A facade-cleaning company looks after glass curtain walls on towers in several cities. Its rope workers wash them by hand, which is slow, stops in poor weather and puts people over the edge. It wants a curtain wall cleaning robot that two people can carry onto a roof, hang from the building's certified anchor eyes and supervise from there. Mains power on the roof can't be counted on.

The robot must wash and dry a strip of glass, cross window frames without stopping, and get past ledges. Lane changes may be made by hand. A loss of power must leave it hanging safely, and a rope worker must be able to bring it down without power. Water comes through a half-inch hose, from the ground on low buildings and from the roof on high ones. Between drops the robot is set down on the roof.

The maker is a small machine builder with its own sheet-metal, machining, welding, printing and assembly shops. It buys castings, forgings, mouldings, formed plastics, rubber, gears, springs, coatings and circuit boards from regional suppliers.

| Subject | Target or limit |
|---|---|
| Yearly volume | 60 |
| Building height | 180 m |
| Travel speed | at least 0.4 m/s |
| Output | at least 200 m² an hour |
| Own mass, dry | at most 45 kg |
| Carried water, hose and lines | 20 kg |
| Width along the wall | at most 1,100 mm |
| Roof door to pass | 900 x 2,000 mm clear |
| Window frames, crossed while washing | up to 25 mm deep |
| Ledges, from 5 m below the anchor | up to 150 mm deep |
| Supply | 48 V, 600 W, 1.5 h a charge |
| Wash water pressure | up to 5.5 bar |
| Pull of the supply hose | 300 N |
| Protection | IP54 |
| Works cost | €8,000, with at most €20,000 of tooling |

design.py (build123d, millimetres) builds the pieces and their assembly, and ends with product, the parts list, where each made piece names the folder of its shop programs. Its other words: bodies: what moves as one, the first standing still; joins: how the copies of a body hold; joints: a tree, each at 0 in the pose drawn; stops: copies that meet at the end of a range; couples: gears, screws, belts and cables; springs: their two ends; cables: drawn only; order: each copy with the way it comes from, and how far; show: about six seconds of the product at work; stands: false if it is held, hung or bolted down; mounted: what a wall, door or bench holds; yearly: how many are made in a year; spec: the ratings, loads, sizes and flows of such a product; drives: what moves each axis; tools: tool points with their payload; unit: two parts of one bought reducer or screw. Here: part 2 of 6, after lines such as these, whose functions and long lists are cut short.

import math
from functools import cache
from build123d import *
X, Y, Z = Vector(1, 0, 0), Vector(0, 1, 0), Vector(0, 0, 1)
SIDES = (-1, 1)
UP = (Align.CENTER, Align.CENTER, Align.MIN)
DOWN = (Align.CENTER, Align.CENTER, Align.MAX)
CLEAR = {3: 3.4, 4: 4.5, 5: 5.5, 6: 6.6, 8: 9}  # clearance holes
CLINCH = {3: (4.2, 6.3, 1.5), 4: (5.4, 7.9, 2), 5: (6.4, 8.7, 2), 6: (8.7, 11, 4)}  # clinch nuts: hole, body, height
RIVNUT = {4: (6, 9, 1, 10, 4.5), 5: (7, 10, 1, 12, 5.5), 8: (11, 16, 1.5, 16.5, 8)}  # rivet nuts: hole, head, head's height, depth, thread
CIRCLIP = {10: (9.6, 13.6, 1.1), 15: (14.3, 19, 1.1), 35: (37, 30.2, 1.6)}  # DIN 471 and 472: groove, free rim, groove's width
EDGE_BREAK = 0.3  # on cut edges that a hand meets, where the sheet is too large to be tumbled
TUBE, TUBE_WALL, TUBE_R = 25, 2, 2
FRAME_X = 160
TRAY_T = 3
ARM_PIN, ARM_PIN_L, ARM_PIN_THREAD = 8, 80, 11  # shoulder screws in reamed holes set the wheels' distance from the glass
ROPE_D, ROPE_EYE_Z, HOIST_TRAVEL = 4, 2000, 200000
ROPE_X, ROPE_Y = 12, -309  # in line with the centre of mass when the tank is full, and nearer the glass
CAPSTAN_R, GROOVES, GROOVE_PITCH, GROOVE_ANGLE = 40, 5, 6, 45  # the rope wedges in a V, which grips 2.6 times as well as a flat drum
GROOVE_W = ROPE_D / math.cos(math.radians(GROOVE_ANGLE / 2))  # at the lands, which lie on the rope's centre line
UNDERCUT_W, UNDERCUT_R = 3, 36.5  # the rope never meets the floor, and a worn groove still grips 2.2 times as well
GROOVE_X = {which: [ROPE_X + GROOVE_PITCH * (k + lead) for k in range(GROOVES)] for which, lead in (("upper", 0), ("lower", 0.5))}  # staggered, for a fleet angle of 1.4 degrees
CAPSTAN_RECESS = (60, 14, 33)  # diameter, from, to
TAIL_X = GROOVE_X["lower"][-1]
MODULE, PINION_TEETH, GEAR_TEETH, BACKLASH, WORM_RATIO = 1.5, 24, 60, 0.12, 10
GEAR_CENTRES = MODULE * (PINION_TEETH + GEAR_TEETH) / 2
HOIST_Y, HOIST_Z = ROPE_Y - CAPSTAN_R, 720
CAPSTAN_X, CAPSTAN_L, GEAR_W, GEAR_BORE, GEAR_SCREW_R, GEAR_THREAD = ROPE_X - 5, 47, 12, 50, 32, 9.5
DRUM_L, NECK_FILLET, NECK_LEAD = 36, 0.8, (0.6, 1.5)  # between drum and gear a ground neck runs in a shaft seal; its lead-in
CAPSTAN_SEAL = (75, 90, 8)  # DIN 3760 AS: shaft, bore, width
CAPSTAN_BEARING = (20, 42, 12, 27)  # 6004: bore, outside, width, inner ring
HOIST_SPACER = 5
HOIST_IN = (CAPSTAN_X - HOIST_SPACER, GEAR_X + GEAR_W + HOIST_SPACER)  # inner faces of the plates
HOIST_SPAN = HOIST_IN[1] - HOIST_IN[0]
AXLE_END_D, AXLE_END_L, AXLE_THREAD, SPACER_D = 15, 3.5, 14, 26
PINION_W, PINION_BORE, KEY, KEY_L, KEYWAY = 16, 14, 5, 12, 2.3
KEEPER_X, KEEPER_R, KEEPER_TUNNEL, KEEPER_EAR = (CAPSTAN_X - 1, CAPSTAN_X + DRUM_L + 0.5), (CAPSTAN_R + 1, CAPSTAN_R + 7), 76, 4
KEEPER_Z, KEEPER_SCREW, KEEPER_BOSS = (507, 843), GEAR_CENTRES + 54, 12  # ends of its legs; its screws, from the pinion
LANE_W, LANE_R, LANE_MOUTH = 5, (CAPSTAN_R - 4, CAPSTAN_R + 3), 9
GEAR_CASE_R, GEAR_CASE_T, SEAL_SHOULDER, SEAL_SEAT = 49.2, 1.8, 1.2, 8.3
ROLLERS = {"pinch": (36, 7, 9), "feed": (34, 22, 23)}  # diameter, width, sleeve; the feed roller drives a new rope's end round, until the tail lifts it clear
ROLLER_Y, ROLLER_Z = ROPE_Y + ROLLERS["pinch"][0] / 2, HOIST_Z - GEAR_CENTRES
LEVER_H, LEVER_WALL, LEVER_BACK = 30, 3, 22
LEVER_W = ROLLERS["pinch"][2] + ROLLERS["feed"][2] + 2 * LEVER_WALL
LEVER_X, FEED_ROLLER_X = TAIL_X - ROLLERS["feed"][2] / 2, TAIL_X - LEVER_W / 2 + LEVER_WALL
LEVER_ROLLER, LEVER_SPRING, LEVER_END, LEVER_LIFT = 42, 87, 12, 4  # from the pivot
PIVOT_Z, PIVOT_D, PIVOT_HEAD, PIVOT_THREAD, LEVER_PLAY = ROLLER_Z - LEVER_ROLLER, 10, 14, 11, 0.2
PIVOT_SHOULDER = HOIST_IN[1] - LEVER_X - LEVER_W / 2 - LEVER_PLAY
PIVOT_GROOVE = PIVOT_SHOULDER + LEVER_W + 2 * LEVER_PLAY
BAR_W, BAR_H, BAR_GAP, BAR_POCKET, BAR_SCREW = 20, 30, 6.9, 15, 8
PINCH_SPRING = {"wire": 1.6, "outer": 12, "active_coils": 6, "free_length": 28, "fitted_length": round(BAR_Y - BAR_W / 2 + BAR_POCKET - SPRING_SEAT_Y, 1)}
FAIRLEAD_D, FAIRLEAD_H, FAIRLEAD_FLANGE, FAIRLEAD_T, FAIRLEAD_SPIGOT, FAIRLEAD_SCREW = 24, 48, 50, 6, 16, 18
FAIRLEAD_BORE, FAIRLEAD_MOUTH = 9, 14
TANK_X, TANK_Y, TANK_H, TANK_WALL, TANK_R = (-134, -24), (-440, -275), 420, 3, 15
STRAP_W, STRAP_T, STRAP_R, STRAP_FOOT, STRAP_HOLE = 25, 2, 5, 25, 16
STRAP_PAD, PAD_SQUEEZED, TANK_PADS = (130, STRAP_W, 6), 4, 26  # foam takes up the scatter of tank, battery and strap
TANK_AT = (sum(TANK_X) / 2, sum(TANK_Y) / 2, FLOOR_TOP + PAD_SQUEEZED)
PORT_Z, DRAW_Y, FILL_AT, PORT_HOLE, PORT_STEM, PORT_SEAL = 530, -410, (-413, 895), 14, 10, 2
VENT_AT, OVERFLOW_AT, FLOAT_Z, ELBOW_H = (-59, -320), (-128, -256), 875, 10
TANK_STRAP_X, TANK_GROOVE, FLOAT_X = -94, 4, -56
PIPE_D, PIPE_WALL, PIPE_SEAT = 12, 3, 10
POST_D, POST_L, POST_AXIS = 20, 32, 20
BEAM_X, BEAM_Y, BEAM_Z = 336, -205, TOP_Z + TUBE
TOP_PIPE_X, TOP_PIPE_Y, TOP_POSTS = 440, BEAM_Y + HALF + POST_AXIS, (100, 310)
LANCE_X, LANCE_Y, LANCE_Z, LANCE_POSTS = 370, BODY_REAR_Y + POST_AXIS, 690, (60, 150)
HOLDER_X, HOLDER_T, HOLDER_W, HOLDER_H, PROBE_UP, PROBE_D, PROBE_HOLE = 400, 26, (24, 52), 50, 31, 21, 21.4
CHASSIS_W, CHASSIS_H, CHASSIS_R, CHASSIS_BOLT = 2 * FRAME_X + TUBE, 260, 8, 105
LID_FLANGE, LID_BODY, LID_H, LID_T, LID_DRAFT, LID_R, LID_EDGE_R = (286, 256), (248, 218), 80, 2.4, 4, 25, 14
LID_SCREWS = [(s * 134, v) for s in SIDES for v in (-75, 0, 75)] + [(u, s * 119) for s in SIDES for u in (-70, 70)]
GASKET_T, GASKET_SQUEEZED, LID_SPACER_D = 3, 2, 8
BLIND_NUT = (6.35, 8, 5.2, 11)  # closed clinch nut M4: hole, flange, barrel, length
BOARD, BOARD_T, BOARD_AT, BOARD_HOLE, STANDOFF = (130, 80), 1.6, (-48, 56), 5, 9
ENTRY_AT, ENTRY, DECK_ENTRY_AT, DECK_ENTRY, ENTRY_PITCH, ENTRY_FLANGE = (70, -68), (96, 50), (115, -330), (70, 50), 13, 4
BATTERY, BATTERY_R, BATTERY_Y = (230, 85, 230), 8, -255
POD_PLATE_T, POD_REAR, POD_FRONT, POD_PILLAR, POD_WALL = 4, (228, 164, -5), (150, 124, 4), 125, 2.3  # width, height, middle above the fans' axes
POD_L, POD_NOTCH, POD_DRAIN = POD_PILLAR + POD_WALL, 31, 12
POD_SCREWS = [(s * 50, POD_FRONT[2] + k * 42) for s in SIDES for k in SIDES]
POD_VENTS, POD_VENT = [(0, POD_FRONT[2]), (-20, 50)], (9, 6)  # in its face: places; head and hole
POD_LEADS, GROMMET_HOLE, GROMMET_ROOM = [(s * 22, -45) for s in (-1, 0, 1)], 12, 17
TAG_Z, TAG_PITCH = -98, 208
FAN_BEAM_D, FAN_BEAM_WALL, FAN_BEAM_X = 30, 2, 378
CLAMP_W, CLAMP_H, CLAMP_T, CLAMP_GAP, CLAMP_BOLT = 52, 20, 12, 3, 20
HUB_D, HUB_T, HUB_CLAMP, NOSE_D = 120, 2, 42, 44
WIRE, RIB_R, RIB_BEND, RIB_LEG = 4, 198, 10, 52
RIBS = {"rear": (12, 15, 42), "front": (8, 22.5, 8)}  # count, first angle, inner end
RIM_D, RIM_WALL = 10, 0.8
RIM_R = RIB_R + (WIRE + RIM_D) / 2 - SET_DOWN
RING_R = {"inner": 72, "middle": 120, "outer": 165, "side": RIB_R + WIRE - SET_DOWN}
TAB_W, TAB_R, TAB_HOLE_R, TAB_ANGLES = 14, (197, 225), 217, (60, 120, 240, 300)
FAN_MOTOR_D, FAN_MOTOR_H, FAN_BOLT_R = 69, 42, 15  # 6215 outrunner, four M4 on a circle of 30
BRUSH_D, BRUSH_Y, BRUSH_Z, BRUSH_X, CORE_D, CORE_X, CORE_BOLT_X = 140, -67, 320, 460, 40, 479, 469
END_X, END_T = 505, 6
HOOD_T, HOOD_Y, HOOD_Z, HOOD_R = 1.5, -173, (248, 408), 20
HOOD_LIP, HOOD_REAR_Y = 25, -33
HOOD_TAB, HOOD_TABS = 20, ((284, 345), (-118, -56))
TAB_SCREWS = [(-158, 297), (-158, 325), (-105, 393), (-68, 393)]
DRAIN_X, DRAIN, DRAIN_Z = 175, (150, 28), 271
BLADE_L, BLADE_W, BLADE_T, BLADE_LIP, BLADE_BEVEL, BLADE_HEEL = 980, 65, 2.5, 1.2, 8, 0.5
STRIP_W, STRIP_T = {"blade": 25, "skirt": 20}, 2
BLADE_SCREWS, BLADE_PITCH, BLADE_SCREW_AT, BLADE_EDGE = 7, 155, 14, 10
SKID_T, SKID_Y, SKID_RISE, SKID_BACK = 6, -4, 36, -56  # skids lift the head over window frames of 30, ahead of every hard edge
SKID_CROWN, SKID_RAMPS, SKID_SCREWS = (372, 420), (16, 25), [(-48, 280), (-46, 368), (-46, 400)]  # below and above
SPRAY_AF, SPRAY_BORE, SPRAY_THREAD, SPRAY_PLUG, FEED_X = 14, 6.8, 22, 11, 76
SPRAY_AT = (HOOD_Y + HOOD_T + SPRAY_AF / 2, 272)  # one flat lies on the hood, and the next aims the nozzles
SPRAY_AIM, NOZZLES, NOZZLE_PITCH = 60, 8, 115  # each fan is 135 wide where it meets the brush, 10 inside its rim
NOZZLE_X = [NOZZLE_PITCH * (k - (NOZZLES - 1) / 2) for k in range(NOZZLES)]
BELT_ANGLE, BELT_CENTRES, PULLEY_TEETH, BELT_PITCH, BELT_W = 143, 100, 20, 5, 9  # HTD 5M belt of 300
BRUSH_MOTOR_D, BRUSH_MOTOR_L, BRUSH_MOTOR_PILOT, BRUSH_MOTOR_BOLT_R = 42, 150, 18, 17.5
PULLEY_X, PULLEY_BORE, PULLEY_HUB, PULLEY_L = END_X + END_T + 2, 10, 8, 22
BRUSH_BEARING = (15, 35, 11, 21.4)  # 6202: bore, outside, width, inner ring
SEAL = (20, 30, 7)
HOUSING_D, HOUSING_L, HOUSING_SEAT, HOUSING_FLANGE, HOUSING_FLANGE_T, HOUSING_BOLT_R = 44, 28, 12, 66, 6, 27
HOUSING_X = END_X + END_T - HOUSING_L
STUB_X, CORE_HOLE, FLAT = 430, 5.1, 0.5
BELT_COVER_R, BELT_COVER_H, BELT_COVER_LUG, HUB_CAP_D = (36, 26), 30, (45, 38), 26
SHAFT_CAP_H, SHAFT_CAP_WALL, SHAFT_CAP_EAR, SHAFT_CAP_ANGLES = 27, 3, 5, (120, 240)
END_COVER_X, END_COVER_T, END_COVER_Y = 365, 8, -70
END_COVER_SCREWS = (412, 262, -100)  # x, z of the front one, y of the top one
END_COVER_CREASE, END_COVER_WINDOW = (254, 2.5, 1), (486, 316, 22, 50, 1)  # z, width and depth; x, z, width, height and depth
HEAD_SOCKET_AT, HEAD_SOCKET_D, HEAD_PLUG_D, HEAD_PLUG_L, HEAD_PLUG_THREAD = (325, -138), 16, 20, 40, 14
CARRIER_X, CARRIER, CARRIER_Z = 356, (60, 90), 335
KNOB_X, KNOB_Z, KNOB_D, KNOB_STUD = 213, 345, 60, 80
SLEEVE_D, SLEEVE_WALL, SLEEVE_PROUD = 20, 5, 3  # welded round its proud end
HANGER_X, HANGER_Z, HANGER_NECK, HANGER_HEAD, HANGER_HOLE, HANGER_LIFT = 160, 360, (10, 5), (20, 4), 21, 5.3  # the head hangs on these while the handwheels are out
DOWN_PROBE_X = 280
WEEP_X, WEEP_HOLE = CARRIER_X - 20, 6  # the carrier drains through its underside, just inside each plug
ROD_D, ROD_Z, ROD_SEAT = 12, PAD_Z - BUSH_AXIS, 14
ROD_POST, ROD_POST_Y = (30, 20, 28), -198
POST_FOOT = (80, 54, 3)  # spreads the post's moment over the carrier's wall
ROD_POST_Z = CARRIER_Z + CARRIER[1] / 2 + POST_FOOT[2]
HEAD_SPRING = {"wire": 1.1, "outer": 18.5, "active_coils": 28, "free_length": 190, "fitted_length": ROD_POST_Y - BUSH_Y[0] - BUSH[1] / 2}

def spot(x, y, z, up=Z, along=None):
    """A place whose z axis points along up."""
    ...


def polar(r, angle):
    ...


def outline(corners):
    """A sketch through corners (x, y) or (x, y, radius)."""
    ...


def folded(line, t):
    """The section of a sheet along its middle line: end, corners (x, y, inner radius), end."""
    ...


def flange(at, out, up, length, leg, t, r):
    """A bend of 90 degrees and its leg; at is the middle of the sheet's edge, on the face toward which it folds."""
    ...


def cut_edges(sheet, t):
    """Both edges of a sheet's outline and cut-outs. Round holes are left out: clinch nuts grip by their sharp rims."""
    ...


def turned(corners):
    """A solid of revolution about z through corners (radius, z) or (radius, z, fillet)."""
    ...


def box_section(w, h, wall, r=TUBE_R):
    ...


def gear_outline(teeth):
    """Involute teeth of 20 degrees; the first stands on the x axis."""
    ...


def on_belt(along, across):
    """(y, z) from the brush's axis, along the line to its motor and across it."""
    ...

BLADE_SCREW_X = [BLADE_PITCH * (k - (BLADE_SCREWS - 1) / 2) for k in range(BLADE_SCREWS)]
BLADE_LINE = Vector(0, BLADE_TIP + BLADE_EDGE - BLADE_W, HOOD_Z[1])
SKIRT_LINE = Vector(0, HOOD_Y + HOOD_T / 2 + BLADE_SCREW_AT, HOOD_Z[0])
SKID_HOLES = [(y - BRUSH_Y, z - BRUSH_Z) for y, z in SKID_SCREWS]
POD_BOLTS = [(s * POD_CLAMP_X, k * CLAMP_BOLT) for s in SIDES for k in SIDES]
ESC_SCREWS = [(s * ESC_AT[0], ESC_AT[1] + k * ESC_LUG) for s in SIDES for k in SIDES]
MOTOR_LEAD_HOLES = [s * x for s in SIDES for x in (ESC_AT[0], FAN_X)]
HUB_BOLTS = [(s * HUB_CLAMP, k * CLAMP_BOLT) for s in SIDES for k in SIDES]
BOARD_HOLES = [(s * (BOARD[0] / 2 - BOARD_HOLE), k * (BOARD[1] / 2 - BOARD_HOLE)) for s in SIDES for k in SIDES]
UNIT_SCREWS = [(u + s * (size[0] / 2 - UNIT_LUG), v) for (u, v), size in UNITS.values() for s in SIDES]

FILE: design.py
@cache
def grooved_drum(which):
    seat, width = CAPSTAN_BEARING[1] - 0.012, CAPSTAN_BEARING[2]  # N7
    r, neck, end, hub = CAPSTAN_R, CAPSTAN_SEAL[0] / 2, CAPSTAN_L + GEAR_W, GEAR_BORE / 2 - 0.015
    with BuildPart() as capstan:
        add(turned([(seat / 2 + 0.5, 0), (r - 1, 0), (r, 1), (r, DRUM_L - 0.3), (r - 0.3, DRUM_L), (neck, DRUM_L, NECK_FILLET), (neck, CAPSTAN_L - NECK_LEAD[1]), (neck - NECK_LEAD[0], CAPSTAN_L),
                    (hub, CAPSTAN_L), (hub, end - 0.5), (hub - 0.5, end),
                    (seat / 2 + 0.5, end), (seat / 2, end - 0.5), (seat / 2, end - width), (seat / 2 - 2, end - width), (seat / 2 - 2, width), (seat / 2, width), (seat / 2, 0.5)]))
        with BuildSketch(Plane.XZ):
            with Locations(*[(r, x - CAPSTAN_X) for x in GROOVE_X[which]]):
                Trapezoid(GROOVE_W, ROPE_D / 2, 90 - GROOVE_ANGLE / 2, rotation=90, align=(Align.CENTER, Align.MIN))
                SlotOverall(2 * (r - UNDERCUT_R), UNDERCUT_W)
        revolve(axis=Axis.Z, mode=Mode.SUBTRACT)
        with Locations((0, 0, CAPSTAN_RECESS[1])):
            Cylinder(CAPSTAN_RECESS[0] / 2, CAPSTAN_RECESS[2] - CAPSTAN_RECESS[1], align=UP, mode=Mode.SUBTRACT)
        with Locations((0, 0, CAPSTAN_L)):
            with PolarLocations(GEAR_SCREW_R, 6):
                Hole(2.5, GEAR_THREAD)  # M5
    return capstan.part


def make_capstan():
    return grooved_drum("lower")


def make_upper_capstan():
    return grooved_drum("upper")


@cache
def make_rope_keeper():
    """A shell round both capstans. Its lanes lead a rope's end from groove to groove, and keep a slack rope there; the pinion's axis is the x axis."""
    (x0, x1), (inner, outer), c, half = KEEPER_X, KEEPER_R, GEAR_CENTRES, LANE_W / 2
    (foot, top), wall, upper, lower = [z - HOIST_Z for z in KEEPER_Z], outer - CAPSTAN_R, GROOVE_X["upper"], GROOVE_X["lower"]
    runs = {1: [(a, c, b, -c) for a, b in zip(upper, lower)] + [(ROPE_X, top, ROPE_X, c), (TAIL_X, -c, TAIL_X, foot)], -1: [(a, c, b, -c) for a, b in zip(upper[1:], lower)]}
    with BuildPart() as keeper:
        with BuildSketch(Plane.YZ.offset(x0)):
            SlotCenterToCenter(2 * c, 2 * outer, rotation=90)
        extrude(amount=x1 - x0)
        with BuildSketch(Plane.YZ.offset(x1)):
            SlotCenterToCenter(2 * KEEPER_SCREW, KEEPER_BOSS, rotation=90)
        extrude(amount=-KEEPER_EAR)
        with Locations((ROPE_X, CAPSTAN_R, 0)):
            Box(2 * (ROPE_X - x0), 2 * wall, top, align=UP)  # entry leg
        with Locations((TAIL_X, CAPSTAN_R, 0)):
            Box(2 * (x1 - TAIL_X), 2 * wall, -foot, align=DOWN)  # exit leg
        with BuildSketch(Plane.YZ.offset(x0)):
            SlotCenterToCenter(2 * c, 2 * inner, rotation=90)
            with GridLocations(2 * CAPSTAN_R, 0, 2, 1):
                Rectangle(2 * wall, KEEPER_TUNNEL, mode=Mode.SUBTRACT)  # between the capstans the lanes are tunnels
        extrude(amount=x1 - x0, mode=Mode.SUBTRACT)
        for s, wraps in ((1, upper[1:]), (-1, lower[:-1])):
            with BuildSketch(*[Plane.YZ.offset(x) for x in wraps]):
                with Locations((0, s * c)):
                    Circle(LANE_R[1])
                Rectangle(2 * outer, 2 * c, mode=Mode.SUBTRACT)
            extrude(amount=half, both=True, mode=Mode.SUBTRACT)
            for a, high, b, low in runs[s]:
                extrude(Plane.XZ.offset(-s * LANE_R[0]) * outline([(a - half, high), (b - half, low), (b + half, low), (a + half, high)]), amount=LANE_R[1] - LANE_R[0], dir=s * Y, mode=Mode.SUBTRACT)
        for z, grow in ((top, LANE_MOUTH - LANE_W), (top - LANE_MOUTH, 0)):  # funnel
            with BuildSketch(Plane((ROPE_X, sum(LANE_R) / 2, z))):
                Rectangle(LANE_W + grow, LANE_R[1] - LANE_R[0] + grow)
        loft(mode=Mode.SUBTRACT)
        with Locations(spot(x1, ROLLER_Y - HOIST_Y, -c, X)):
            Cylinder(ROLLERS["pinch"][0] / 2 + 1.5, LEVER_W - 2 * LEVER_WALL + 0.5, align=DOWN, mode=Mode.SUBTRACT)  # window for the rollers
        with Locations(*[spot(x1, 0, s * KEEPER_SCREW, X) for s in SIDES]):
            Hole(CLEAR[4] / 2)
    return keeper.part


@cache
def make_gear_case():
    """Shuts the gears and their grease in; its rim lies in sealant on the drive plate, and each capstan leaves it through a shaft seal. The pinion's axis is the x axis."""
    x, t, seat = KEEPER_X[1], GEAR_CASE_T, CAPSTAN_SEAL[1] / 2
    with BuildPart() as case:
        with BuildSketch(Plane.YZ.offset(x)):
            SlotCenterToCenter(2 * GEAR_CENTRES, 2 * GEAR_CASE_R, rotation=90)
            SlotCenterToCenter(2 * KEEPER_SCREW, KEEPER_BOSS, rotation=90)
        extrude(amount=HOIST_IN[1] - x)
        with BuildSketch(Plane.YZ.offset(x + t)):
            SlotCenterToCenter(2 * GEAR_CENTRES, 2 * (GEAR_CASE_R - t), rotation=90)
        extrude(amount=HOIST_IN[1] - x, mode=Mode.SUBTRACT)
        with Locations(*[spot(x + SEAL_SHOULDER + SEAL_SEAT, 0, s * GEAR_CENTRES, X) for s in SIDES]):  # collars for the seals
            Cylinder(GEAR_CASE_R - t / 2, SEAL_SEAT, align=DOWN)
            add(turned([(0, 0), (seat + 0.3, 0), (seat, -0.8), (seat, -SEAL_SEAT), (0, -SEAL_SEAT)]), mode=Mode.SUBTRACT)
            Hole(KEEPER_R[0])
        with Locations(*[spot(x, 0, s * KEEPER_SCREW, X) for s in SIDES]):
            Hole(CLEAR[4] / 2)
    return case.part


@cache
def make_capstan_gear():
    with BuildPart() as gear:
        extrude(gear_outline(GEAR_TEETH), amount=GEAR_W, dir=Z)
        Hole(GEAR_BORE / 2)
        chamfer(gear.edges().filter_by(GeomType.CIRCLE).filter_by(lambda e: abs(e.radius - GEAR_BORE / 2) < 0.01), 0.5)
        with PolarLocations(GEAR_SCREW_R, 6):
            Hole(CLEAR[5] / 2)
    return gear.part


@cache
def make_pinion():
    with BuildPart() as pinion:
        extrude(gear_outline(PINION_TEETH), amount=PINION_W, dir=Z)
        Hole(PINION_BORE / 2)
        chamfer(pinion.edges().filter_by(GeomType.CIRCLE).filter_by(lambda e: abs(e.radius - PINION_BORE / 2) < 0.01), 0.5)
        Box(PINION_BORE / 2 + KEYWAY, KEY, 3 * PINION_W, align=(Align.MIN, Align.CENTER, Align.CENTER), mode=Mode.SUBTRACT)  # keyway, DIN 6885
    return pinion.part


@cache
def make_capstan_axle():
    bore, _, width, _ = CAPSTAN_BEARING
    end, seat = AXLE_END_D / 2 - 0.015, bore / 2
    half = [(0, AXLE_THREAD), (4, AXLE_THREAD), (4, -AXLE_END_L), (end - 0.5, -AXLE_END_L), (end, 0.5 - AXLE_END_L), (end, 0), (seat - 0.5, 0), (seat, 0.5), (seat, HOIST_SPACER + width), (seat + 2.5, HOIST_SPACER + width)]
    with BuildPart() as axle:
        add(turned([*half, *[(r, HOIST_SPAN - z) for r, z in half[::-1]]]))  # M8 in both ends
    return axle.part


@cache
def make_axle_spacer():
    r = CAPSTAN_BEARING[0] / 2 + 0.05
    with BuildPart() as spacer:
        Cylinder(SPACER_D / 2, HOIST_SPACER, align=UP)
        Hole(r)
        chamfer(spacer.edges().filter_by(GeomType.CIRCLE), 0.3)
    return spacer.part


def clip_groove(size, r, z):
    groove, _, wide = CIRCLIP[size]
    return [(r, z), (groove / 2, z), (groove / 2, z + wide), (r, z + wide)]


@cache
def make_pinch_pivot():
    head, r = PIVOT_HEAD / 2, PIVOT_D / 2 - 0.03
    with BuildPart() as pivot:
        add(turned([(0, 0), (head - 0.5, 0), (head, 0.5), (head, PIVOT_SHOULDER), (r, PIVOT_SHOULDER), *clip_groove(10, r, PIVOT_GROOVE), (r, HOIST_SPAN - 0.4), (r - 0.4, HOIST_SPAN), (0, HOIST_SPAN)]))
        with Locations((0, 0, 0), (0, 0, HOIST_SPAN)):
            Hole(3, PIVOT_THREAD)  # M6
    return pivot.part


@cache
def make_pinch_lever():
    with BuildPart() as lever:
        with BuildSketch(Plane.XY.offset(-LEVER_END)):
            with Locations((0, LEVER_BACK)):
                Rectangle(LEVER_W, LEVER_H, align=(Align.CENTER, Align.MAX))
            with Locations((0, LEVER_BACK - LEVER_WALL)):
                Rectangle(LEVER_W - 2 * LEVER_WALL, LEVER_H, align=(Align.CENTER, Align.MAX), mode=Mode.SUBTRACT)
        extrude(amount=LEVER_SPRING + 2 * LEVER_END)
        with Locations(spot(0, 0, 0, X)):
            Hole(PIVOT_D / 2)
        with Locations(spot(0, 0, LEVER_ROLLER, X)):
            Hole(3.05)
    return lever.part


@cache
def make_spring_bar():
    with BuildPart() as bar:
        Box(HOIST_SPAN, BAR_W, BAR_H, align=(Align.MIN, Align.CENTER, Align.CENTER))
        with Locations(spot(LEVER_X - HOIST_IN[0], -BAR_W / 2, 0, -Y)):
            Hole(PINCH_SPRING["outer"] / 2 + 0.5, BAR_POCKET)
        with Locations(*[spot(x, 0, s * BAR_SCREW, X) for x in (0, HOIST_SPAN) for s in SIDES]):
            Hole(2.5, 12)  # M5
    return bar.part


def coil(spring):
    with BuildPart() as tube:
        Cylinder(spring["outer"] / 2, spring["fitted_length"], align=UP)
        Hole(spring["outer"] / 2 - spring["wire"])
    return tube.part


def make_pinch_spring():
    return coil(PINCH_SPRING)


@cache
def make_head_spring():
    return coil(HEAD_SPRING)


@cache
def make_fairlead():
    r, spigot = FAIRLEAD_D / 2, FAIRLEAD_SPIGOT / 2
    with BuildPart() as guide:
        add(turned([(FAIRLEAD_BORE / 2, -TRAY_T), (spigot - 0.5, -TRAY_T), (spigot, 0.5 - TRAY_T), (spigot, 0), (FAIRLEAD_FLANGE / 2, 0), (FAIRLEAD_FLANGE / 2, FAIRLEAD_T - 1), (FAIRLEAD_FLANGE / 2 - 1, FAIRLEAD_T),
                    (r, FAIRLEAD_T), (r, FAIRLEAD_H, 3), (7, FAIRLEAD_H), (FAIRLEAD_BORE / 2, FAIRLEAD_H - FAIRLEAD_MOUTH)]))
        with GridLocations(2 * FAIRLEAD_SCREW, 0, 2, 1):
            Hole(CLEAR[4] / 2)
    return guide.part


# ---------------------------------------------------------------- water and battery


@cache
def tank_body(inset):
    w, long = TANK_X[1] - TANK_X[0], TANK_Y[1] - TANK_Y[0]

    def valley(half, deep, slope, radius):
        foot = half + (radius + inset) * math.tan(math.radians(slope / 2))
        mouth = foot + deep / math.tan(math.radians(slope))
        right = [(foot, -deep - inset, radius + inset), (mouth, -inset, 6 - inset), (mouth + 5, -inset), (mouth + 5, 1)]
        return outline([(-x, *rest) for x, *rest in right[::-1]] + right)

    with BuildPart() as body:
        with Locations((0, 0, TANK_H / 2)):
            Box(w - 2 * inset, long - 2 * inset, TANK_H - 2 * inset)
        fillet(body.edges(), TANK_R - inset)
        with BuildSketch(Plane.XZ):
            with Locations(*[Location((s * w / 2, TANK_H * share, 0), -90 * s) for s in SIDES for share in (1 / 3, 2 / 3)]):
                add(valley(10, 6, 45, 6))  # stiffening waists
            with Locations((TANK_STRAP_X - TANK_AT[0], TANK_H)):
                add(valley(STRAP_W / 2, TANK_GROOVE, 60, 1.5))  # the strap lies in this
        extrude(amount=long, both=True, mode=Mode.SUBTRACT)
    return body.part


@cache
def make_tank():
    x, y, z = TANK_AT
    with BuildPart() as tank:
        add(tank_body(0))
        add(tank_body(TANK_WALL), mode=Mode.SUBTRACT)
        with Locations(*[spot(TANK_X[1] - x, u - y, v - z, X) for u, v in (FILL_AT, (DRAW_Y, PORT_Z))], spot(VENT_AT[0] - x, VENT_AT[1] - y, TANK_H), spot(FLOAT_X - x, TANK_Y[1] - y, FLOAT_Z - z, Y)):
            Hole(PORT_HOLE / 2, 2 * TANK_WALL)
    return tank.part


def strap(width, high, corner):
    """A hat of flat bar over a box that stands on z = 0."""
    x, t = (width + STRAP_T) / 2, STRAP_T / 2
    line = [(-width / 2 - STRAP_FOOT, t), (-x, t, STRAP_R - t), (-x, high + t, corner), (x, high + t, corner), (x, t, STRAP_R - t), (width / 2 + STRAP_FOOT, t)]
    with BuildPart() as hat:
        extrude(Plane.XZ * folded(line, STRAP_T), amount=STRAP_W / 2, both=True)
        with GridLocations(width + 2 * STRAP_HOLE, 0, 2, 1):
            Hole(CLEAR[5] / 2, 2 * STRAP_T)
    return hat.part


@cache
def make_tank_strap():
    return strap(TANK_Y[1] - TANK_Y[0], TANK_H - TANK_GROOVE + PAD_SQUEEZED, STRAP_R)


@cache
def make_battery_strap():
    return strap(BATTERY[0], BATTERY[2] + PAD_SQUEEZED, BATTERY_R)


# ---------------------------------------------------------------- pre-wetting pipes


@cache
def make_top_beam():
    with BuildPart() as beam:
        extrude(Plane.YZ * box_section(TUBE, TUBE, TUBE_WALL), amount=BEAM_X, both=True)
        with Locations(*[spot(s * FRAME_X, 0, 0) for s in SIDES], *[spot(s * x, 0, 0, Y) for s in SIDES for x in TOP_POSTS]):
            Hole(CLEAR[5] / 2)
    return beam.part


def round_tube(d, wall, length):
    with BuildPart() as tube:
        Cylinder(d / 2, length, align=UP)
        Hole(d / 2 - wall)
    return tube.part


@cache
def make_top_pipe():
    return round_tube(PIPE_D, PIPE_WALL, TOP_PIPE_X - PIPE_SEAT)


@cache
def make_lance():
    return round_tube(PIPE_D, PIPE_WALL, LANCE_X - PIPE_SEAT)


@cache
def make_pipe_post():
    with BuildPart() as post:
        Cylinder(POST_D / 2, POST_L, align=UP)
        Hole(2.5)  # M5: fixing screw below, set screw above
        with Locations(spot(0, 0, POST_AXIS, X)):
            Hole(PIPE_D / 2 + 0.05)
    return post.part


@cache
def make_probe_holder():
    foot, top = HOLDER_W[0] / 2, HOLDER_W[1] / 2
    with BuildPart() as holder:
        extrude(Plane.XZ * outline([(-foot, -11, 3), (foot, -11, 3), (foot, 6), (top, HOLDER_H, 5), (-top, HOLDER_H, 5), (-foot, 6)]), amount=HOLDER_T / 2, both=True)
        with Locations(spot(0, 0, 0, X)):
            Hole(PIPE_D / 2 + 0.15)
        with Locations(spot(0, 0, PROBE_UP, Y)):
            Hole(PROBE_HOLE / 2)
        with Locations(spot(0, -HOLDER_T / 2, 0, -Y)):
            Hole(3, HOLDER_T / 2)  # for an M5 insert
    return holder.part


# ---------------------------------------------------------------- electronics case


@cache
def chassis_sheet():
    with BuildPart() as chassis:
        with BuildSketch():
            RectangleRounded(CHASSIS_W, CHASSIS_H, CHASSIS_R)
            with Locations(ENTRY_AT):
                RectangleRounded(*ENTRY, CHASSIS_R, mode=Mode.SUBTRACT)
        extrude(amount=-TRAY_T)
        with GridLocations(2 * FRAME_X, 2 * CHASSIS_BOLT, 2, 2):
            Hole(CLEAR[5] / 2)
        with Locations(*LID_SCREWS):
            Hole(CLINCH[4][0] / 2)
        with Locations(*UNIT_SCREWS):
            Hole(BLIND_NUT[0] / 2)
        with Locations(BOARD_AT):
            with Locations(*BOARD_HOLES):
                Hole(CLINCH[3][0] / 2)
    return chassis.part


@cache
def make_chassis():
    with BuildPart() as chassis:
        add(chassis_sheet())
        chamfer(cut_edges(chassis.part, TRAY_T), EDGE_BREAK)
    return chassis.part


@cache
def lid_body(inset):
    """The lid's crown, outside or inside."""
    with BuildPart() as crown:
        with BuildSketch(Plane.XY.offset(-1)):
            RectangleRounded(LID_BODY[0] - 2 * inset, LID_BODY[1] - 2 * inset, LID_R - inset)
        extrude(amount=LID_H + 1 - inset, taper=LID_DRAFT)
        fillet(crown.edges().group_by(Axis.Z)[-1], LID_EDGE_R - inset)
    return crown.part


@cache
def make_case_lid():
    with BuildPart() as lid:
        add(lid_body(0))
        split(bisect_by=Plane.XY)
        Box(*LID_FLANGE, LID_T, align=UP)
        add(lid_body(LID_T), mode=Mode.SUBTRACT)
        with Locations(*LID_SCREWS):
            Hole(CLEAR[4] / 2, 2 * LID_T)
    return lid.part


@cache
def make_case_gasket():
    with BuildPart() as gasket:
        with BuildSketch():
            RectangleRounded(*LID_FLANGE, 3)
            RectangleRounded(*LID_BODY, LID_R, mode=Mode.SUBTRACT)
        extrude(amount=GASKET_T)
        with Locations(*LID_SCREWS):
            Hole(LID_SPACER_D / 2)
    return gasket.part


@cache
def make_control_board():
    with BuildPart() as board:
        with BuildSketch():
            RectangleRounded(*BOARD, 3)
        extrude(amount=BOARD_T)
        with Locations(*BOARD_HOLES):
            Hole(1.6)
    return board.part


# ---------------------------------------------------------------- pod and cages


@cache
def make_pod_plate():
    w, h, middle = POD_REAR
    with BuildPart() as plate:
        extrude(outline([(-w / 2, TAG_Z - 12, 8), (w / 2, TAG_Z - 12, 8), (w / 2, middle + h / 2, 14), (-w / 2, middle + h / 2, 14)]), amount=POD_PLATE_T, dir=Z)
        with Locations(*POD_BOLTS):
            Hole(CLEAR[5] / 2)
        with Locations(*POD_LEADS):
            Hole(GROMMET_HOLE / 2)
        with Locations(*POD_SCREWS):
            Hole(2)  # M4
        with Locations(*ESC_SCREWS):
            Hole(1.5)  # M3
        with Locations(*[spot(s * TAG_PITCH / 2, TAG_Z, 0, -Z) for s in SIDES]):
            CounterSinkHole(CLEAR[4] / 2, 4.5, counter_sink_angle=90)
    return plate.part


def pod_body(inset, past=0):
    """The pod's outside, or its inside; it may run on past its rim."""
    with BuildPart() as body:
        for z in (-past, POD_L - inset):
            w, h, middle = [a + (b - a) * z / POD_L for a, b in zip(POD_REAR, POD_FRONT)]
            with BuildSketch(Plane.XY.offset(z)):
                with Locations((0, middle)):
                    RectangleRounded(w - 2 * inset, h - 2 * inset, 14 - inset)
        loft(ruled=True)
        fillet(body.edges().group_by(Axis.Z)[-1], 7 - inset)
    return body.part


@cache
def make_pod():
    with BuildPart() as pod:
        add(pod_body(0, -0.5))  # it stands on its pillars, clear of the plate
        add(pod_body(POD_WALL, 1), mode=Mode.SUBTRACT)
        with Locations(*[(x, y, POD_L) for x, y in POD_SCREWS]):
            Hole(CLEAR[4] / 2, 2 * POD_WALL)
        with Locations(*[(x, y, POD_L) for x, y in POD_VENTS]):
            Hole(POD_VENT[1] / 2, 2 * POD_WALL)
        with BuildSketch(Plane.YZ):
            SlotCenterToCenter(2 * CLAMP_H, POD_NOTCH, rotation=90)
        extrude(amount=POD_REAR[0], both=True, mode=Mode.SUBTRACT)
        with Locations(spot(20, -POD_FRONT[1] / 2 - 4, POD_L * 0.6, Y)):
            Hole(POD_DRAIN / 2, 12)  # drain and breather
    return pod.part


@cache
def make_fan_beam():
    with BuildPart() as beam:
        with BuildSketch(Plane.YZ):
            Circle(FAN_BEAM_D / 2)
            Circle(FAN_BEAM_D / 2 - FAN_BEAM_WALL, mode=Mode.SUBTRACT)
        extrude(amount=FAN_BEAM_X, both=True)
        with Locations(*[spot(x, -FAN_BEAM_D / 2, 0, -Y) for x in MOTOR_LEAD_HOLES]):
            Hole(GROMMET_HOLE / 2, FAN_BEAM_D / 3)
    return beam.part


@cache
def make_beam_clamp():
    with BuildPart() as clamp:
        with BuildSketch():
            Rectangle(CLAMP_W, 2 * CLAMP_H)
            Circle(FAN_BEAM_D / 2 + 0.02, mode=Mode.SUBTRACT)
            Rectangle(CLAMP_W, CLAMP_GAP, align=(Align.MIN, Align.CENTER), mode=Mode.SUBTRACT)
        extrude(amount=CLAMP_T / 2, both=True)
        with Locations(*[spot(s * CLAMP_BOLT, 0, 0, Y) for s in SIDES]):
            Hole(CLEAR[5] / 2)
    return clamp.part


@cache
def make_cage_hub():
    with BuildPart() as hub:
        Cylinder(HUB_D / 2, HUB_T, align=DOWN)
        Hole(7)
        with PolarLocations(FAN_BOLT_R, 4, 45):
            Hole(CLEAR[4] / 2)
        with Locations(*HUB_BOLTS):
            Hole(CLEAR[5] / 2)
        with PolarLocations(30, 2, 90):
            Hole(9)  # cooling air
    return hub.part


@cache
def make_cage_nose():
    with BuildPart() as nose:
        Cylinder(NOSE_D / 2, HUB_T, align=UP)
    return nose.part


@cache
def make_cage_tab():
    with BuildPart() as tab:
        extrude(outline([(TAB_R[0] - TAB_HOLE_R, -TAB_W / 2, 2), (TAB_R[1] - TAB_HOLE_R, -TAB_W / 2, 5), (TAB_R[1] - TAB_HOLE_R, TAB_W / 2, 5), (TAB_R[0] - TAB_HOLE_R, TAB_W / 2, 2)]), amount=HUB_T, dir=Z)
        Hole(CLEAR[4] / 2)
    return tab.part


@cache
def make_rib(which):
    start = (RIBS[which][2], 0, 0)
    with BuildPart() as rib:
        with BuildLine() as path:
            FilletPolyline(start, (RIB_R, 0, 0), (RIB_R, 0, RIB_LEG), radius=RIB_BEND)
        with BuildSketch(Plane(start, z_dir=X)):
            Circle(WIRE / 2)
        sweep(path=path.wire())
    return rib.part


def make_rear_rib():
    return make_rib("rear")


def make_front_rib():
    return make_rib("front")


@cache
def make_ring(which):
    with BuildPart() as ring:
        Torus(RING_R[which], WIRE / 2)
    return ring.part


def make_inner_ring():
    return make_ring("inner")


def make_middle_ring():
    return make_ring("middle")


def make_outer_ring():
    return make_ring("outer")


def make_side_ring():
    return make_ring("side")


@cache
def make_cage_rim():
    with BuildPart() as rim:
        Torus(RIM_R, RIM_D / 2)
        Torus(RIM_R, RIM_D / 2 - RIM_WALL, mode=Mode.SUBTRACT)
    return rim.part


# ---------------------------------------------------------------- head; the hood's pieces lie about the brush's axis


def on_head(x, y, z, up=Z):
    return spot(x, y - BRUSH_Y, z - BRUSH_Z, up)


@cache
def make_carrier():
    with BuildPart() as carrier:
        extrude(Plane.YZ * box_section(*CARRIER, TUBE_WALL), amount=CARRIER_X, both=True)
        with Locations(*[spot(s * KNOB_X, 0, KNOB_Z - CARRIER_Z, Y) for s in SIDES]):
            Hole(RIVNUT[8][1] / 2 + 0.1)  # locates the hood by its rivet nuts
        with Locations(*[spot(s * KNOB_X, -CARRIER[0] / 2, KNOB_Z - CARRIER_Z, -Y) for s in SIDES]):
            Hole(SLEEVE_D / 2 + 0.1, 2 * TUBE_WALL)
        with Locations(*[spot(s * HANGER_X, CARRIER[0] / 2, HANGER_Z + HANGER_LIFT - CARRIER_Z, Y) for s in SIDES]):
            Hole(HANGER_HOLE / 2, 2 * TUBE_WALL)
        with Locations(spot(DOWN_PROBE_X, 0, -CARRIER[1] / 2, -Z)):
            Hole(PROBE_HOLE / 2, 2 * TUBE_WALL)
        with Locations((DOWN_PROBE_X, 0, CARRIER[1] / 2)):
            Hole(GROMMET_HOLE / 2, 2 * TUBE_WALL)
        with Locations(*[spot(s * WEEP_X, 0, -CARRIER[1] / 2, -Z) for s in SIDES]):
            Hole(WEEP_HOLE / 2, 2 * TUBE_WALL)
    return carrier.part


@cache
def make_knob_sleeve():
    return round_tube(SLEEVE_D, SLEEVE_WALL, CARRIER[0] - TUBE_WALL + SLEEVE_PROUD)  # it butts on the inside of the carrier's far wall


@cache
def make_hanger_stud():
    neck, head, under, end = HANGER_NECK[0] / 2, HANGER_HEAD[0] / 2, HANGER_NECK[1], HANGER_NECK[1] + HANGER_HEAD[1]
    with BuildPart() as stud:
        add(turned([(0, 0), (neck - 0.3, 0), (neck, 0.3), (neck, under), (head, under), (head, end - 1.5), (head - 1.5, end), (0, end)]))
        Hole(2.5)  # M5
    return stud.part


@cache
def make_post_foot():
    with BuildPart() as foot:
        with BuildSketch():
            RectangleRounded(*POST_FOOT[:2], 8)
        extrude(amount=POST_FOOT[2])
    return foot.part

@cache
def make_rod_post():
    with BuildPart() as post:
        Box(*ROD_POST, align=(Align.CENTER, Align.MIN, Align.MIN))
        with Locations(spot(0, 0, ROD_Z - ROD_POST_Z, -Y)):
            Hole(ROD_D / 2, ROD_SEAT)
            Hole(CLEAR[6] / 2)
    return post.part


@cache
def hood_sheet():
    t, x = HOOD_T, END_X - 2 * HOOD_T
    y, z0, z1 = HOOD_Y + t / 2 - BRUSH_Y, HOOD_Z[0] + t / 2 - BRUSH_Z, HOOD_Z[1] - t / 2 - BRUSH_Z
    (low, high), (near, far) = HOOD_TABS
    with BuildPart() as hood:
        extrude(Plane.YZ * folded([(y + HOOD_LIP, z0), (y, z0, t), (y, z1, HOOD_R), (HOOD_REAR_Y - BRUSH_Y, z1)], t), amount=x, both=True)
        for s in SIDES:
            add(flange((s * x, y + t / 2, (low + high) / 2 - BRUSH_Z), s * X, Y, high - low, HOOD_TAB, t, t))
            add(flange((s * x, (near + far) / 2 - BRUSH_Y, z1 - t / 2), s * X, -Z, far - near, HOOD_TAB, t, t))
        with Locations(*[on_head(0, *at, X) for at in TAB_SCREWS]):
            Hole(CLINCH[4][0] / 2)
        with Locations(*[on_head(u, line.Y, line.Z) for u in BLADE_SCREW_X for line in (BLADE_LINE, SKIRT_LINE)],
                       *[on_head(s * END_COVER_SCREWS[0], HOOD_Y, END_COVER_SCREWS[1], Y) for s in SIDES], *[on_head(s * END_COVER_SCREWS[0], END_COVER_SCREWS[2], HOOD_Z[1]) for s in SIDES]):
            Hole(CLINCH[4][0] / 2, 2 * t)
        with Locations(*[on_head(s * KNOB_X, HOOD_Y, KNOB_Z, Y) for s in SIDES]):
            Hole(RIVNUT[8][0] / 2, 2 * t)
        with Locations(*[on_head(s * HANGER_X, HOOD_Y, HANGER_Z, -Y) for s in SIDES]):
            Hole(CLEAR[5] / 2, 2 * t)
        with Locations(on_head(FEED_X, HOOD_Y, SPRAY_AT[1], -Y)):
            Hole(8, 2 * t)  # water feed
        with Locations(on_head(*HEAD_SOCKET_AT, HOOD_Z[1])):
            Hole(HEAD_SOCKET_D / 2 + 0.15, 2 * t)
        with BuildSketch(Plane.XZ.offset(-y)):
            with Locations(*[(s * DRAIN_X, DRAIN_Z - BRUSH_Z) for s in SIDES]):
                RectangleRounded(*DRAIN, 3)
        extrude(amount=t, both=True, mode=Mode.SUBTRACT)
    return hood.part


@cache
def make_hood():
    with BuildPart() as hood:
        add(hood_sheet())
        chamfer(cut_edges(hood.part, HOOD_T).filter_by_position(Axis.X, -END_COVER_X, END_COVER_X), EDGE_BREAK)  # both long edges and the drains; plates and covers shut its ends in
    return hood.part


@cache
def make_end_plate():
    front, rear, foot, top = HOOD_Y - 5 - BRUSH_Y, BELT_COVER_R[0], HOOD_Z[0] - 2 - BRUSH_Z, HOOD_Z[1] + 5 - BRUSH_Z
    with BuildPart() as plate:
        extrude(outline([(front, foot, 6), (rear, foot, 60), (rear, top, 15), (front, top, HOOD_R + 7)]), amount=END_T, dir=Z)
        Hole(HOUSING_D / 2)
        with Locations(Location((*on_belt(BELT_CENTRES, 0), 0), BELT_ANGLE)):  # the two bores fix the belt's centres, so nothing is left to set
            Hole(BRUSH_MOTOR_PILOT / 2)
            with PolarLocations(BRUSH_MOTOR_BOLT_R, 4, 45):
                Hole(CLEAR[4] / 2)
        with Locations(*[polar(HOUSING_BOLT_R, BELT_ANGLE + 60 + 120 * k) for k in range(3)], *[(y - BRUSH_Y, z - BRUSH_Z) for y, z in TAB_SCREWS]):
            Hole(CLEAR[4] / 2)
        with Locations((SPRAY_AT[0] - BRUSH_Y, SPRAY_AT[1] - BRUSH_Z)):
            Hole(CLEAR[8] / 2)
        with Locations(*[on_belt(BELT_COVER_LUG[0], s * BELT_COVER_LUG[1]) for s in SIDES], *[polar(HOUSING_BOLT_R, BELT_ANGLE + a) for a in SHAFT_CAP_ANGLES], *SKID_HOLES):
            Hole(2)  # M4
    return plate.part


@cache
def make_skid():
    crown, tip, back = SKID_Y - BRUSH_Y, SKID_Y - SKID_RISE - BRUSH_Y, SKID_BACK - BRUSH_Y
    z0, z1 = [z - BRUSH_Z for z in SKID_CROWN]
    low, high = [z + s * SKID_RISE / math.tan(math.radians(ramp)) for z, s, ramp in zip((z0, z1), SIDES, SKID_RAMPS)]
    with BuildPart() as skid:
        with BuildSketch():
            add(outline([(back, low, 3), (tip, low, 3), (crown, z0, 60), (crown, z1, 40), (tip, high, 3), (tip - 10, high, 3), (back, z1, 40)]))
            add(belt_hull(-1), rotation=BELT_ANGLE, mode=Mode.SUBTRACT)
        extrude(amount=SKID_T)
        with Locations(*SKID_HOLES):
            Hole(CLEAR[4] / 2)
    return skid.part


@cache
def make_bearing_housing():
    r, seat, seal, face = HOUSING_D / 2 - 0.02, BRUSH_BEARING[1] / 2, SEAL[1] / 2, HOUSING_L - END_T
    groove = HOUSING_SEAT + BRUSH_BEARING[2]
    with BuildPart() as housing:
        add(turned([(seal + 0.5, 0), (r - 1, 0), (r, 1), (r, face - HOUSING_FLANGE_T), (HOUSING_FLANGE / 2, face - HOUSING_FLANGE_T), (HOUSING_FLANGE / 2, face), (r, face), (r, HOUSING_L - 0.5), (r - 0.5, HOUSING_L),
                    (seat + 0.5, HOUSING_L), (seat, HOUSING_L - 0.5), *clip_groove(35, seat, groove)[::-1],
                    (seat, HOUSING_SEAT), (seal, HOUSING_SEAT), (seal, 0.5)]))
        with PolarLocations(HOUSING_BOLT_R, 3, 60):
            Hole(2)  # M4
    return housing.part


@cache
def make_stub_shaft():
    shoulder, end = HOUSING_X + HOUSING_SEAT - STUB_X, PULLEY_X + PULLEY_L - STUB_X
    r, seat, nose, groove = SEAL[0] / 2 - 0.02, BRUSH_BEARING[0] / 2 + 0.006, PULLEY_BORE / 2 - 0.01, shoulder + BRUSH_BEARING[2]
    with BuildPart() as stub:
        add(turned([(0, 0), (r - 1, 0), (r, 1), (r, shoulder - 2), (r - 0.7, shoulder), (seat, shoulder), *clip_groove(15, seat, groove),
                    (seat, end - PULLEY_L - 0.5), (seat - 0.5, end - PULLEY_L), (nose, end - PULLEY_L), (nose, end - 0.5), (nose - 0.5, end), (0, end)]))
        with Locations(spot(0, 0, CORE_BOLT_X - STUB_X, X)):
            Hole(CORE_HOLE / 2)
        with Locations((PULLEY_BORE / 2 - FLAT, 0, end - PULLEY_L + 1)):
            Box(5, 10, PULLEY_L, align=(Align.MIN, Align.CENTER, Align.MIN), mode=Mode.SUBTRACT)  # flat for the set screw
    return stub.part


@cache
def make_spray_bar():
    flat = SPRAY_AF / 2
    with BuildPart() as bar:
        with BuildSketch(Plane.YZ):
            RegularPolygon(flat, 6, major_radius=False, rotation=30)
            Circle(SPRAY_BORE / 2, mode=Mode.SUBTRACT)
        extrude(amount=END_X, both=True)
        with Locations(*[spot(s * END_X, 0, 0, X) for s in SIDES]):
            Hole(4, SPRAY_THREAD)  # M8, for a plug and an end screw
        with Locations(*[spot(x, *polar(flat, SPRAY_AIM), (0, *polar(1, SPRAY_AIM))) for x in NOZZLE_X], spot(FEED_X, -flat, 0, -Y)):
            Hole(2.5, flat)  # M5
    return bar.part


def holed_strip(width, t, lip=None):
    """Its far edge may be bevelled on both faces to a lip."""
    heel, tip = -BLADE_EDGE, width - BLADE_EDGE
    half = [(heel, BLADE_HEEL), (heel + BLADE_HEEL, 0), (tip - BLADE_BEVEL, 0), (tip, (t - lip) / 2)] if lip else [(heel, 0), (tip, 0)]
    with BuildPart() as strip:
        extrude(Plane.YZ * outline(half + [(y, t - z) for y, z in half[::-1]]), amount=BLADE_L / 2, both=True)
        with Locations(*[(x, 0) for x in BLADE_SCREW_X]):
            Hole(CLEAR[4] / 2)
    return strip.part


@cache
def make_rubber_blade():
    return holed_strip(BLADE_W, BLADE_T, BLADE_LIP)


@cache
def make_blade_strip():
    return holed_strip(STRIP_W["blade"], STRIP_T)


@cache
def make_skirt_strip():
    return holed_strip(STRIP_W["skirt"], STRIP_T)


@cache
def make_end_cover(side):
    t, skin, x0, x1 = END_COVER_T, 2.5, side * END_COVER_X, side * END_X
    section = lambda inner, outer, rim: folded([(HOOD_Y - (inner + outer) / 2 - BRUSH_Y, HOOD_Z[0] + rim - BRUSH_Z),
                                                (HOOD_Y - (inner + outer) / 2 - BRUSH_Y, HOOD_Z[1] + (inner + outer) / 2 - BRUSH_Z, HOOD_R + HOOD_T + inner),
                                                (END_COVER_Y - rim - BRUSH_Y, HOOD_Z[1] + (inner + outer) / 2 - BRUSH_Z)], outer - inner)
    screws = [on_head(side * END_COVER_SCREWS[0], HOOD_Y - t, END_COVER_SCREWS[1], -Y), on_head(side * END_COVER_SCREWS[0], END_COVER_SCREWS[2], HOOD_Z[1] + t)]
    front = Plane.XZ.offset(BRUSH_Y + t - HOOD_Y)
    with BuildPart() as cover:
        extrude(Plane.YZ.offset(x0) * section(0, t, 0), amount=abs(x1 - x0), dir=side * X)
        extrude(Plane.YZ.offset(x0 + side * 4) * section(-1, t - skin, 4), amount=abs(x1 - x0) - 12, dir=side * X, mode=Mode.SUBTRACT)
        with Locations(*screws):
            Cylinder(7, t, align=DOWN)
            Hole(CLEAR[4] / 2, 2 * t)
        with BuildSketch(front):  # crease along the lower rim
            with Locations(((x0 + x1) / 2, END_COVER_CREASE[0] - BRUSH_Z)):
                SlotOverall(abs(x1 - x0) - 2 * t, END_COVER_CREASE[1])
        extrude(amount=-END_COVER_CREASE[2], mode=Mode.SUBTRACT)
        if side > 0:  # a raised and a sunk field at the drive's end
            with BuildSketch(front):
                with Locations((x0 + 54, 0)):
                    RectangleRounded(96, 92, 6)
            extrude(amount=3)
            with BuildSketch(front):
                with Locations((END_COVER_WINDOW[0], END_COVER_WINDOW[1] - BRUSH_Z)):
                    RectangleRounded(*END_COVER_WINDOW[2:4], 4)
            extrude(amount=-END_COVER_WINDOW[4], mode=Mode.SUBTRACT)
    return cover.part


def make_left_end_cover():
    return make_end_cover(-1)


def make_right_end_cover():
    return make_end_cover(1)


def belt_hull(inset):
    (big, small), c = [r - inset for r in BELT_COVER_R], BELT_CENTRES
    angle = math.degrees(math.acos((big - small) / c))
    (u, v), (p, q) = polar(big, angle), polar(small, angle)
    with BuildSketch() as hull:
        Polygon((u, -v), (c + p, -q), (c + p, q), (u, v), align=None)
        Circle(big)
        with Locations((c, 0)):
            Circle(small)
    return hull.sketch


@cache
def make_belt_cover():
    lugs = [(BELT_COVER_LUG[0], s * BELT_COVER_LUG[1]) for s in SIDES]
    with BuildPart() as cover:
        extrude(belt_hull(0), amount=BELT_COVER_H)
        fillet(cover.edges().group_by(Axis.Z)[-1], 3)
        with BuildSketch():
            with Locations((BELT_COVER_LUG[0], 0)):
                SlotCenterToCenter(2 * BELT_COVER_LUG[1], 12, rotation=90)
        extrude(amount=4)
        extrude(belt_hull(2), amount=BELT_COVER_H - 2, mode=Mode.SUBTRACT)
        Hole(HUB_CAP_D / 2)
        with Locations(*lugs):
            Hole(CLEAR[4] / 2)
    return cover.part


@cache
def make_shaft_cap():
    r, ears = HOUSING_D / 2, [polar(HOUSING_BOLT_R, a) for a in SHAFT_CAP_ANGLES]
    with BuildPart() as cap:
        Cylinder(r, SHAFT_CAP_H + SHAFT_CAP_WALL, align=UP)
        fillet(cap.edges().group_by(Axis.Z)[-1], 3)
        with BuildSketch():
            for angle in SHAFT_CAP_ANGLES:
                with Locations(polar(HOUSING_BOLT_R / 2, angle)):
                    SlotCenterToCenter(HOUSING_BOLT_R, 12, rotation=angle)
        extrude(amount=SHAFT_CAP_EAR)
        Cylinder(r - SHAFT_CAP_WALL, SHAFT_CAP_H, align=UP, mode=Mode.SUBTRACT)
        with Locations(*ears):
            Hole(CLEAR[4] / 2)
    return cap.part


# ---------------------------------------------------------------- standard parts


def hexagon(af, z0, z1):
    with BuildPart() as prism:
        with BuildSketch(Plane.XY.offset(z0)):
            RegularPolygon(af / 2, 6, major_radius=False)
        extrude(amount=z1 - z0)
    return prism.part


@cache
def make_screw(kind, d, length):
    """ISO 4762 cap, ISO 7380 button, ISO 10642 countersunk or ISO 4026 set screw."""
    r, tip = d / 2, [(0, -length), (0.4 * d, -length), (d / 2, 0.1 * d - length)]
    cap, button = {3: 2.75, 4: 3.5, 5: 4.25, 6: 5, 8: 6.5}[d], {3: 2.85, 4: 3.8, 5: 4.75, 6: 5.25, 8: 7}[d]
    head, key = {"cap": ([(r, 0), (cap, 0), (cap, 0.9 * d), (cap - 0.1 * d, d), (0, d)], {3: 2.5, 4: 3, 5: 4, 6: 5, 8: 6}[d]),
                 "button": ([(r, 0), (button, 0), (button, 0.08 * d), (0.72 * button, 0.38 * d), (0.42 * button, 0.55 * d), (0, 0.55 * d)], {3: 2, 4: 2.5, 5: 3, 6: 4, 8: 5}[d]),
                 "countersunk": ([(r, -0.62 * d), (1.12 * d, 0), (0, 0)], 0.6 * d), "set": ([(r, 0), (0, 0)], r)}[kind]
    with BuildPart() as screw:
        add(turned(tip + head))
        add(hexagon(key, head[-1][1] - 0.4 * d, head[-1][1]), mode=Mode.SUBTRACT)
    return screw.part


@cache
def make_shoulder_screw():
    r, end = ARM_PIN / 2 - 0.015, -ARM_PIN_L - ARM_PIN_THREAD
    with BuildPart() as screw:
        add(turned([(0, end), (2.4, end), (3, end + 0.6), (3, -ARM_PIN_L), (r - 0.4, -ARM_PIN_L), (r, 0.4 - ARM_PIN_L), (r, 0), (6.5, 0), (6.5, 5), (6, 5.5), (0, 5.5)]))
        add(hexagon(4, 2.2, 5.5), mode=Mode.SUBTRACT)
    return screw.part


@cache
def make_thumb_screw():
    return turned([(0, -8), (2, -8), (2.5, -7.5), (2.5, 0), (5, 0), (5, 7.5), (10, 7.5), (10, 11.5, 0.5), (0, 11.5)])  # DIN 464


@cache
def make_lock_nut(d):
    af, high, whole = {4: (7, 3.2, 5), 5: (8, 4.7, 6.2), 6: (10, 5.2, 7), 8: (13, 6.8, 9.2)}[d]  # ISO 10511
    with BuildPart() as nut:
        add(hexagon(af, 0, high))
        Cone(0.47 * af, 0.4 * af, whole, align=UP)
        Hole(d / 2)
    return nut.part


@cache
def make_washer(bore, outside, t):
    return round_tube(outside, (outside - bore) / 2, t)


@cache
def make_clinch_nut(d):
    hole, body, high = CLINCH[d]
    return turned([(d / 2, -0.9), (hole / 2, -0.9), (hole / 2, 0), (body / 2, 0), (body / 2, high), (d / 2, high)])


@cache
def make_rivet_nut(d):
    hole, head, high, deep, thread = RIVNUT[d]
    return turned([(d / 2, -deep), (hole / 2, -deep), (hole / 2, 0), (head / 2, 0), (head / 2, high), (0.57 * d, high), (0.57 * d, thread - deep), (d / 2, thread - deep)])


@cache
def make_insert():
    return turned([(2.5, -6), (3, -6), (3, 0), (2.5, 0)])


@cache
def make_standoff():
    r, long = CLINCH[3][0] / 2, STANDOFF + TRAY_T
    return turned([(0, 0), (r, 0), (r, long), (1.5, long), (1.5, long - 5), (0, long - 5)])


@cache
def make_blind_nut():
    hole, rim, barrel, long = BLIND_NUT
    return turned([(2, -1.4), (hole / 2, -1.4), (hole / 2, 0), (rim / 2, 0), (rim / 2, 1.5), (barrel / 2, 1.5), (barrel / 2, long), (0, long), (0, long - 2), (2, long - 2)])


@cache
def make_strap_pad():
    with BuildPart() as pad:
        Box(*STRAP_PAD, align=UP)
    return pad.part


@cache
def make_bearing_ring(size, which):
    bore, outside, width, inner = size
    return round_tube(inner, (inner - bore) / 2, width) if which == "inner" else round_tube(outside, (outside - inner) / 2 - 0.1, width)


@cache
def make_circlip(size):
    (inside, outside), t = sorted(CIRCLIP[size][:2]), CIRCLIP[size][2] - 0.1
    with BuildPart() as clip:
        add(round_tube(outside, (outside - inside) / 2, t))
        with Locations((0, -inside / 2)):
            Box(inside / 4, outside / 2, 3 * t, mode=Mode.SUBTRACT)
    return clip.part


@cache
def make_key():
    with BuildPart() as key:
        with BuildSketch(Plane.YZ):
            SlotOverall(KEY_L, KEY, rotation=90)
        extrude(amount=KEY)
    return key.part


@cache
def make_lip_seal(size):
    """Its open side lies on z = 0."""
    r, outer, w = size[0] / 2, size[1] / 2 + 0.1, size[2]  # the rubber case is pressed in
    return turned([(outer, 0), (outer, w), (r + 0.5, w), (r, w - 1), (r + 0.6, w - 3), (r, 1.5), (r + 1.5, 1), (r + 2, w - 1.5), (outer - 1.2, w - 1.5), (outer - 1.2, 0)])


@cache
def make_tube_plug(w, h, wall, r=TUBE_R):
    with BuildPart() as plug:
        with BuildSketch():
            RectangleRounded(w, h, r)
        extrude(amount=4)
        chamfer(plug.edges().group_by(Axis.Z)[-1], 1)
        extrude(box_section(w - 2 * wall + 0.08, h - 2 * wall + 0.08, 1.6, 1), amount=-12)  # tight in the tube
    return plug.part


@cache
def make_round_plug(d, hole):
    r = hole / 2 + 0.2  # its thin skirt springs into the hole
    return turned([(0, 1.5), (d / 2, 1.5, 1), (d / 2, 0), (r, 0), (r, -3), (r - 0.6, -4), (r - 1.2, -4), (r - 1.2, 0), (0, 0)])


@cache
def make_grommet(t):
    return turned([(4, 2), (8, 2, 1), (8, 0), (6, 0), (6, -t), (6.9, -t), (5.6, -t - 2), (4, -t - 2)])


@cache
def make_beam_grommet():
    """Its lips follow the beam's round wall; the beam's axis is the x axis."""
    r = FAN_BEAM_D / 2
    with BuildPart() as grommet:
        for d, outer, inner in ((16, r + 2, r), (GROMMET_HOLE, r, r - FAN_BEAM_WALL), (13.6, r - FAN_BEAM_WALL, r - FAN_BEAM_WALL - 1.5)):
            with BuildPart():
                Cylinder(d / 2, FAN_BEAM_D, align=UP)
                Cylinder(outer, FAN_BEAM_D, rotation=(0, 90, 0), mode=Mode.INTERSECT)
                Cylinder(inner, FAN_BEAM_D, rotation=(0, 90, 0), mode=Mode.SUBTRACT)
        Hole(4)
    return grommet.part
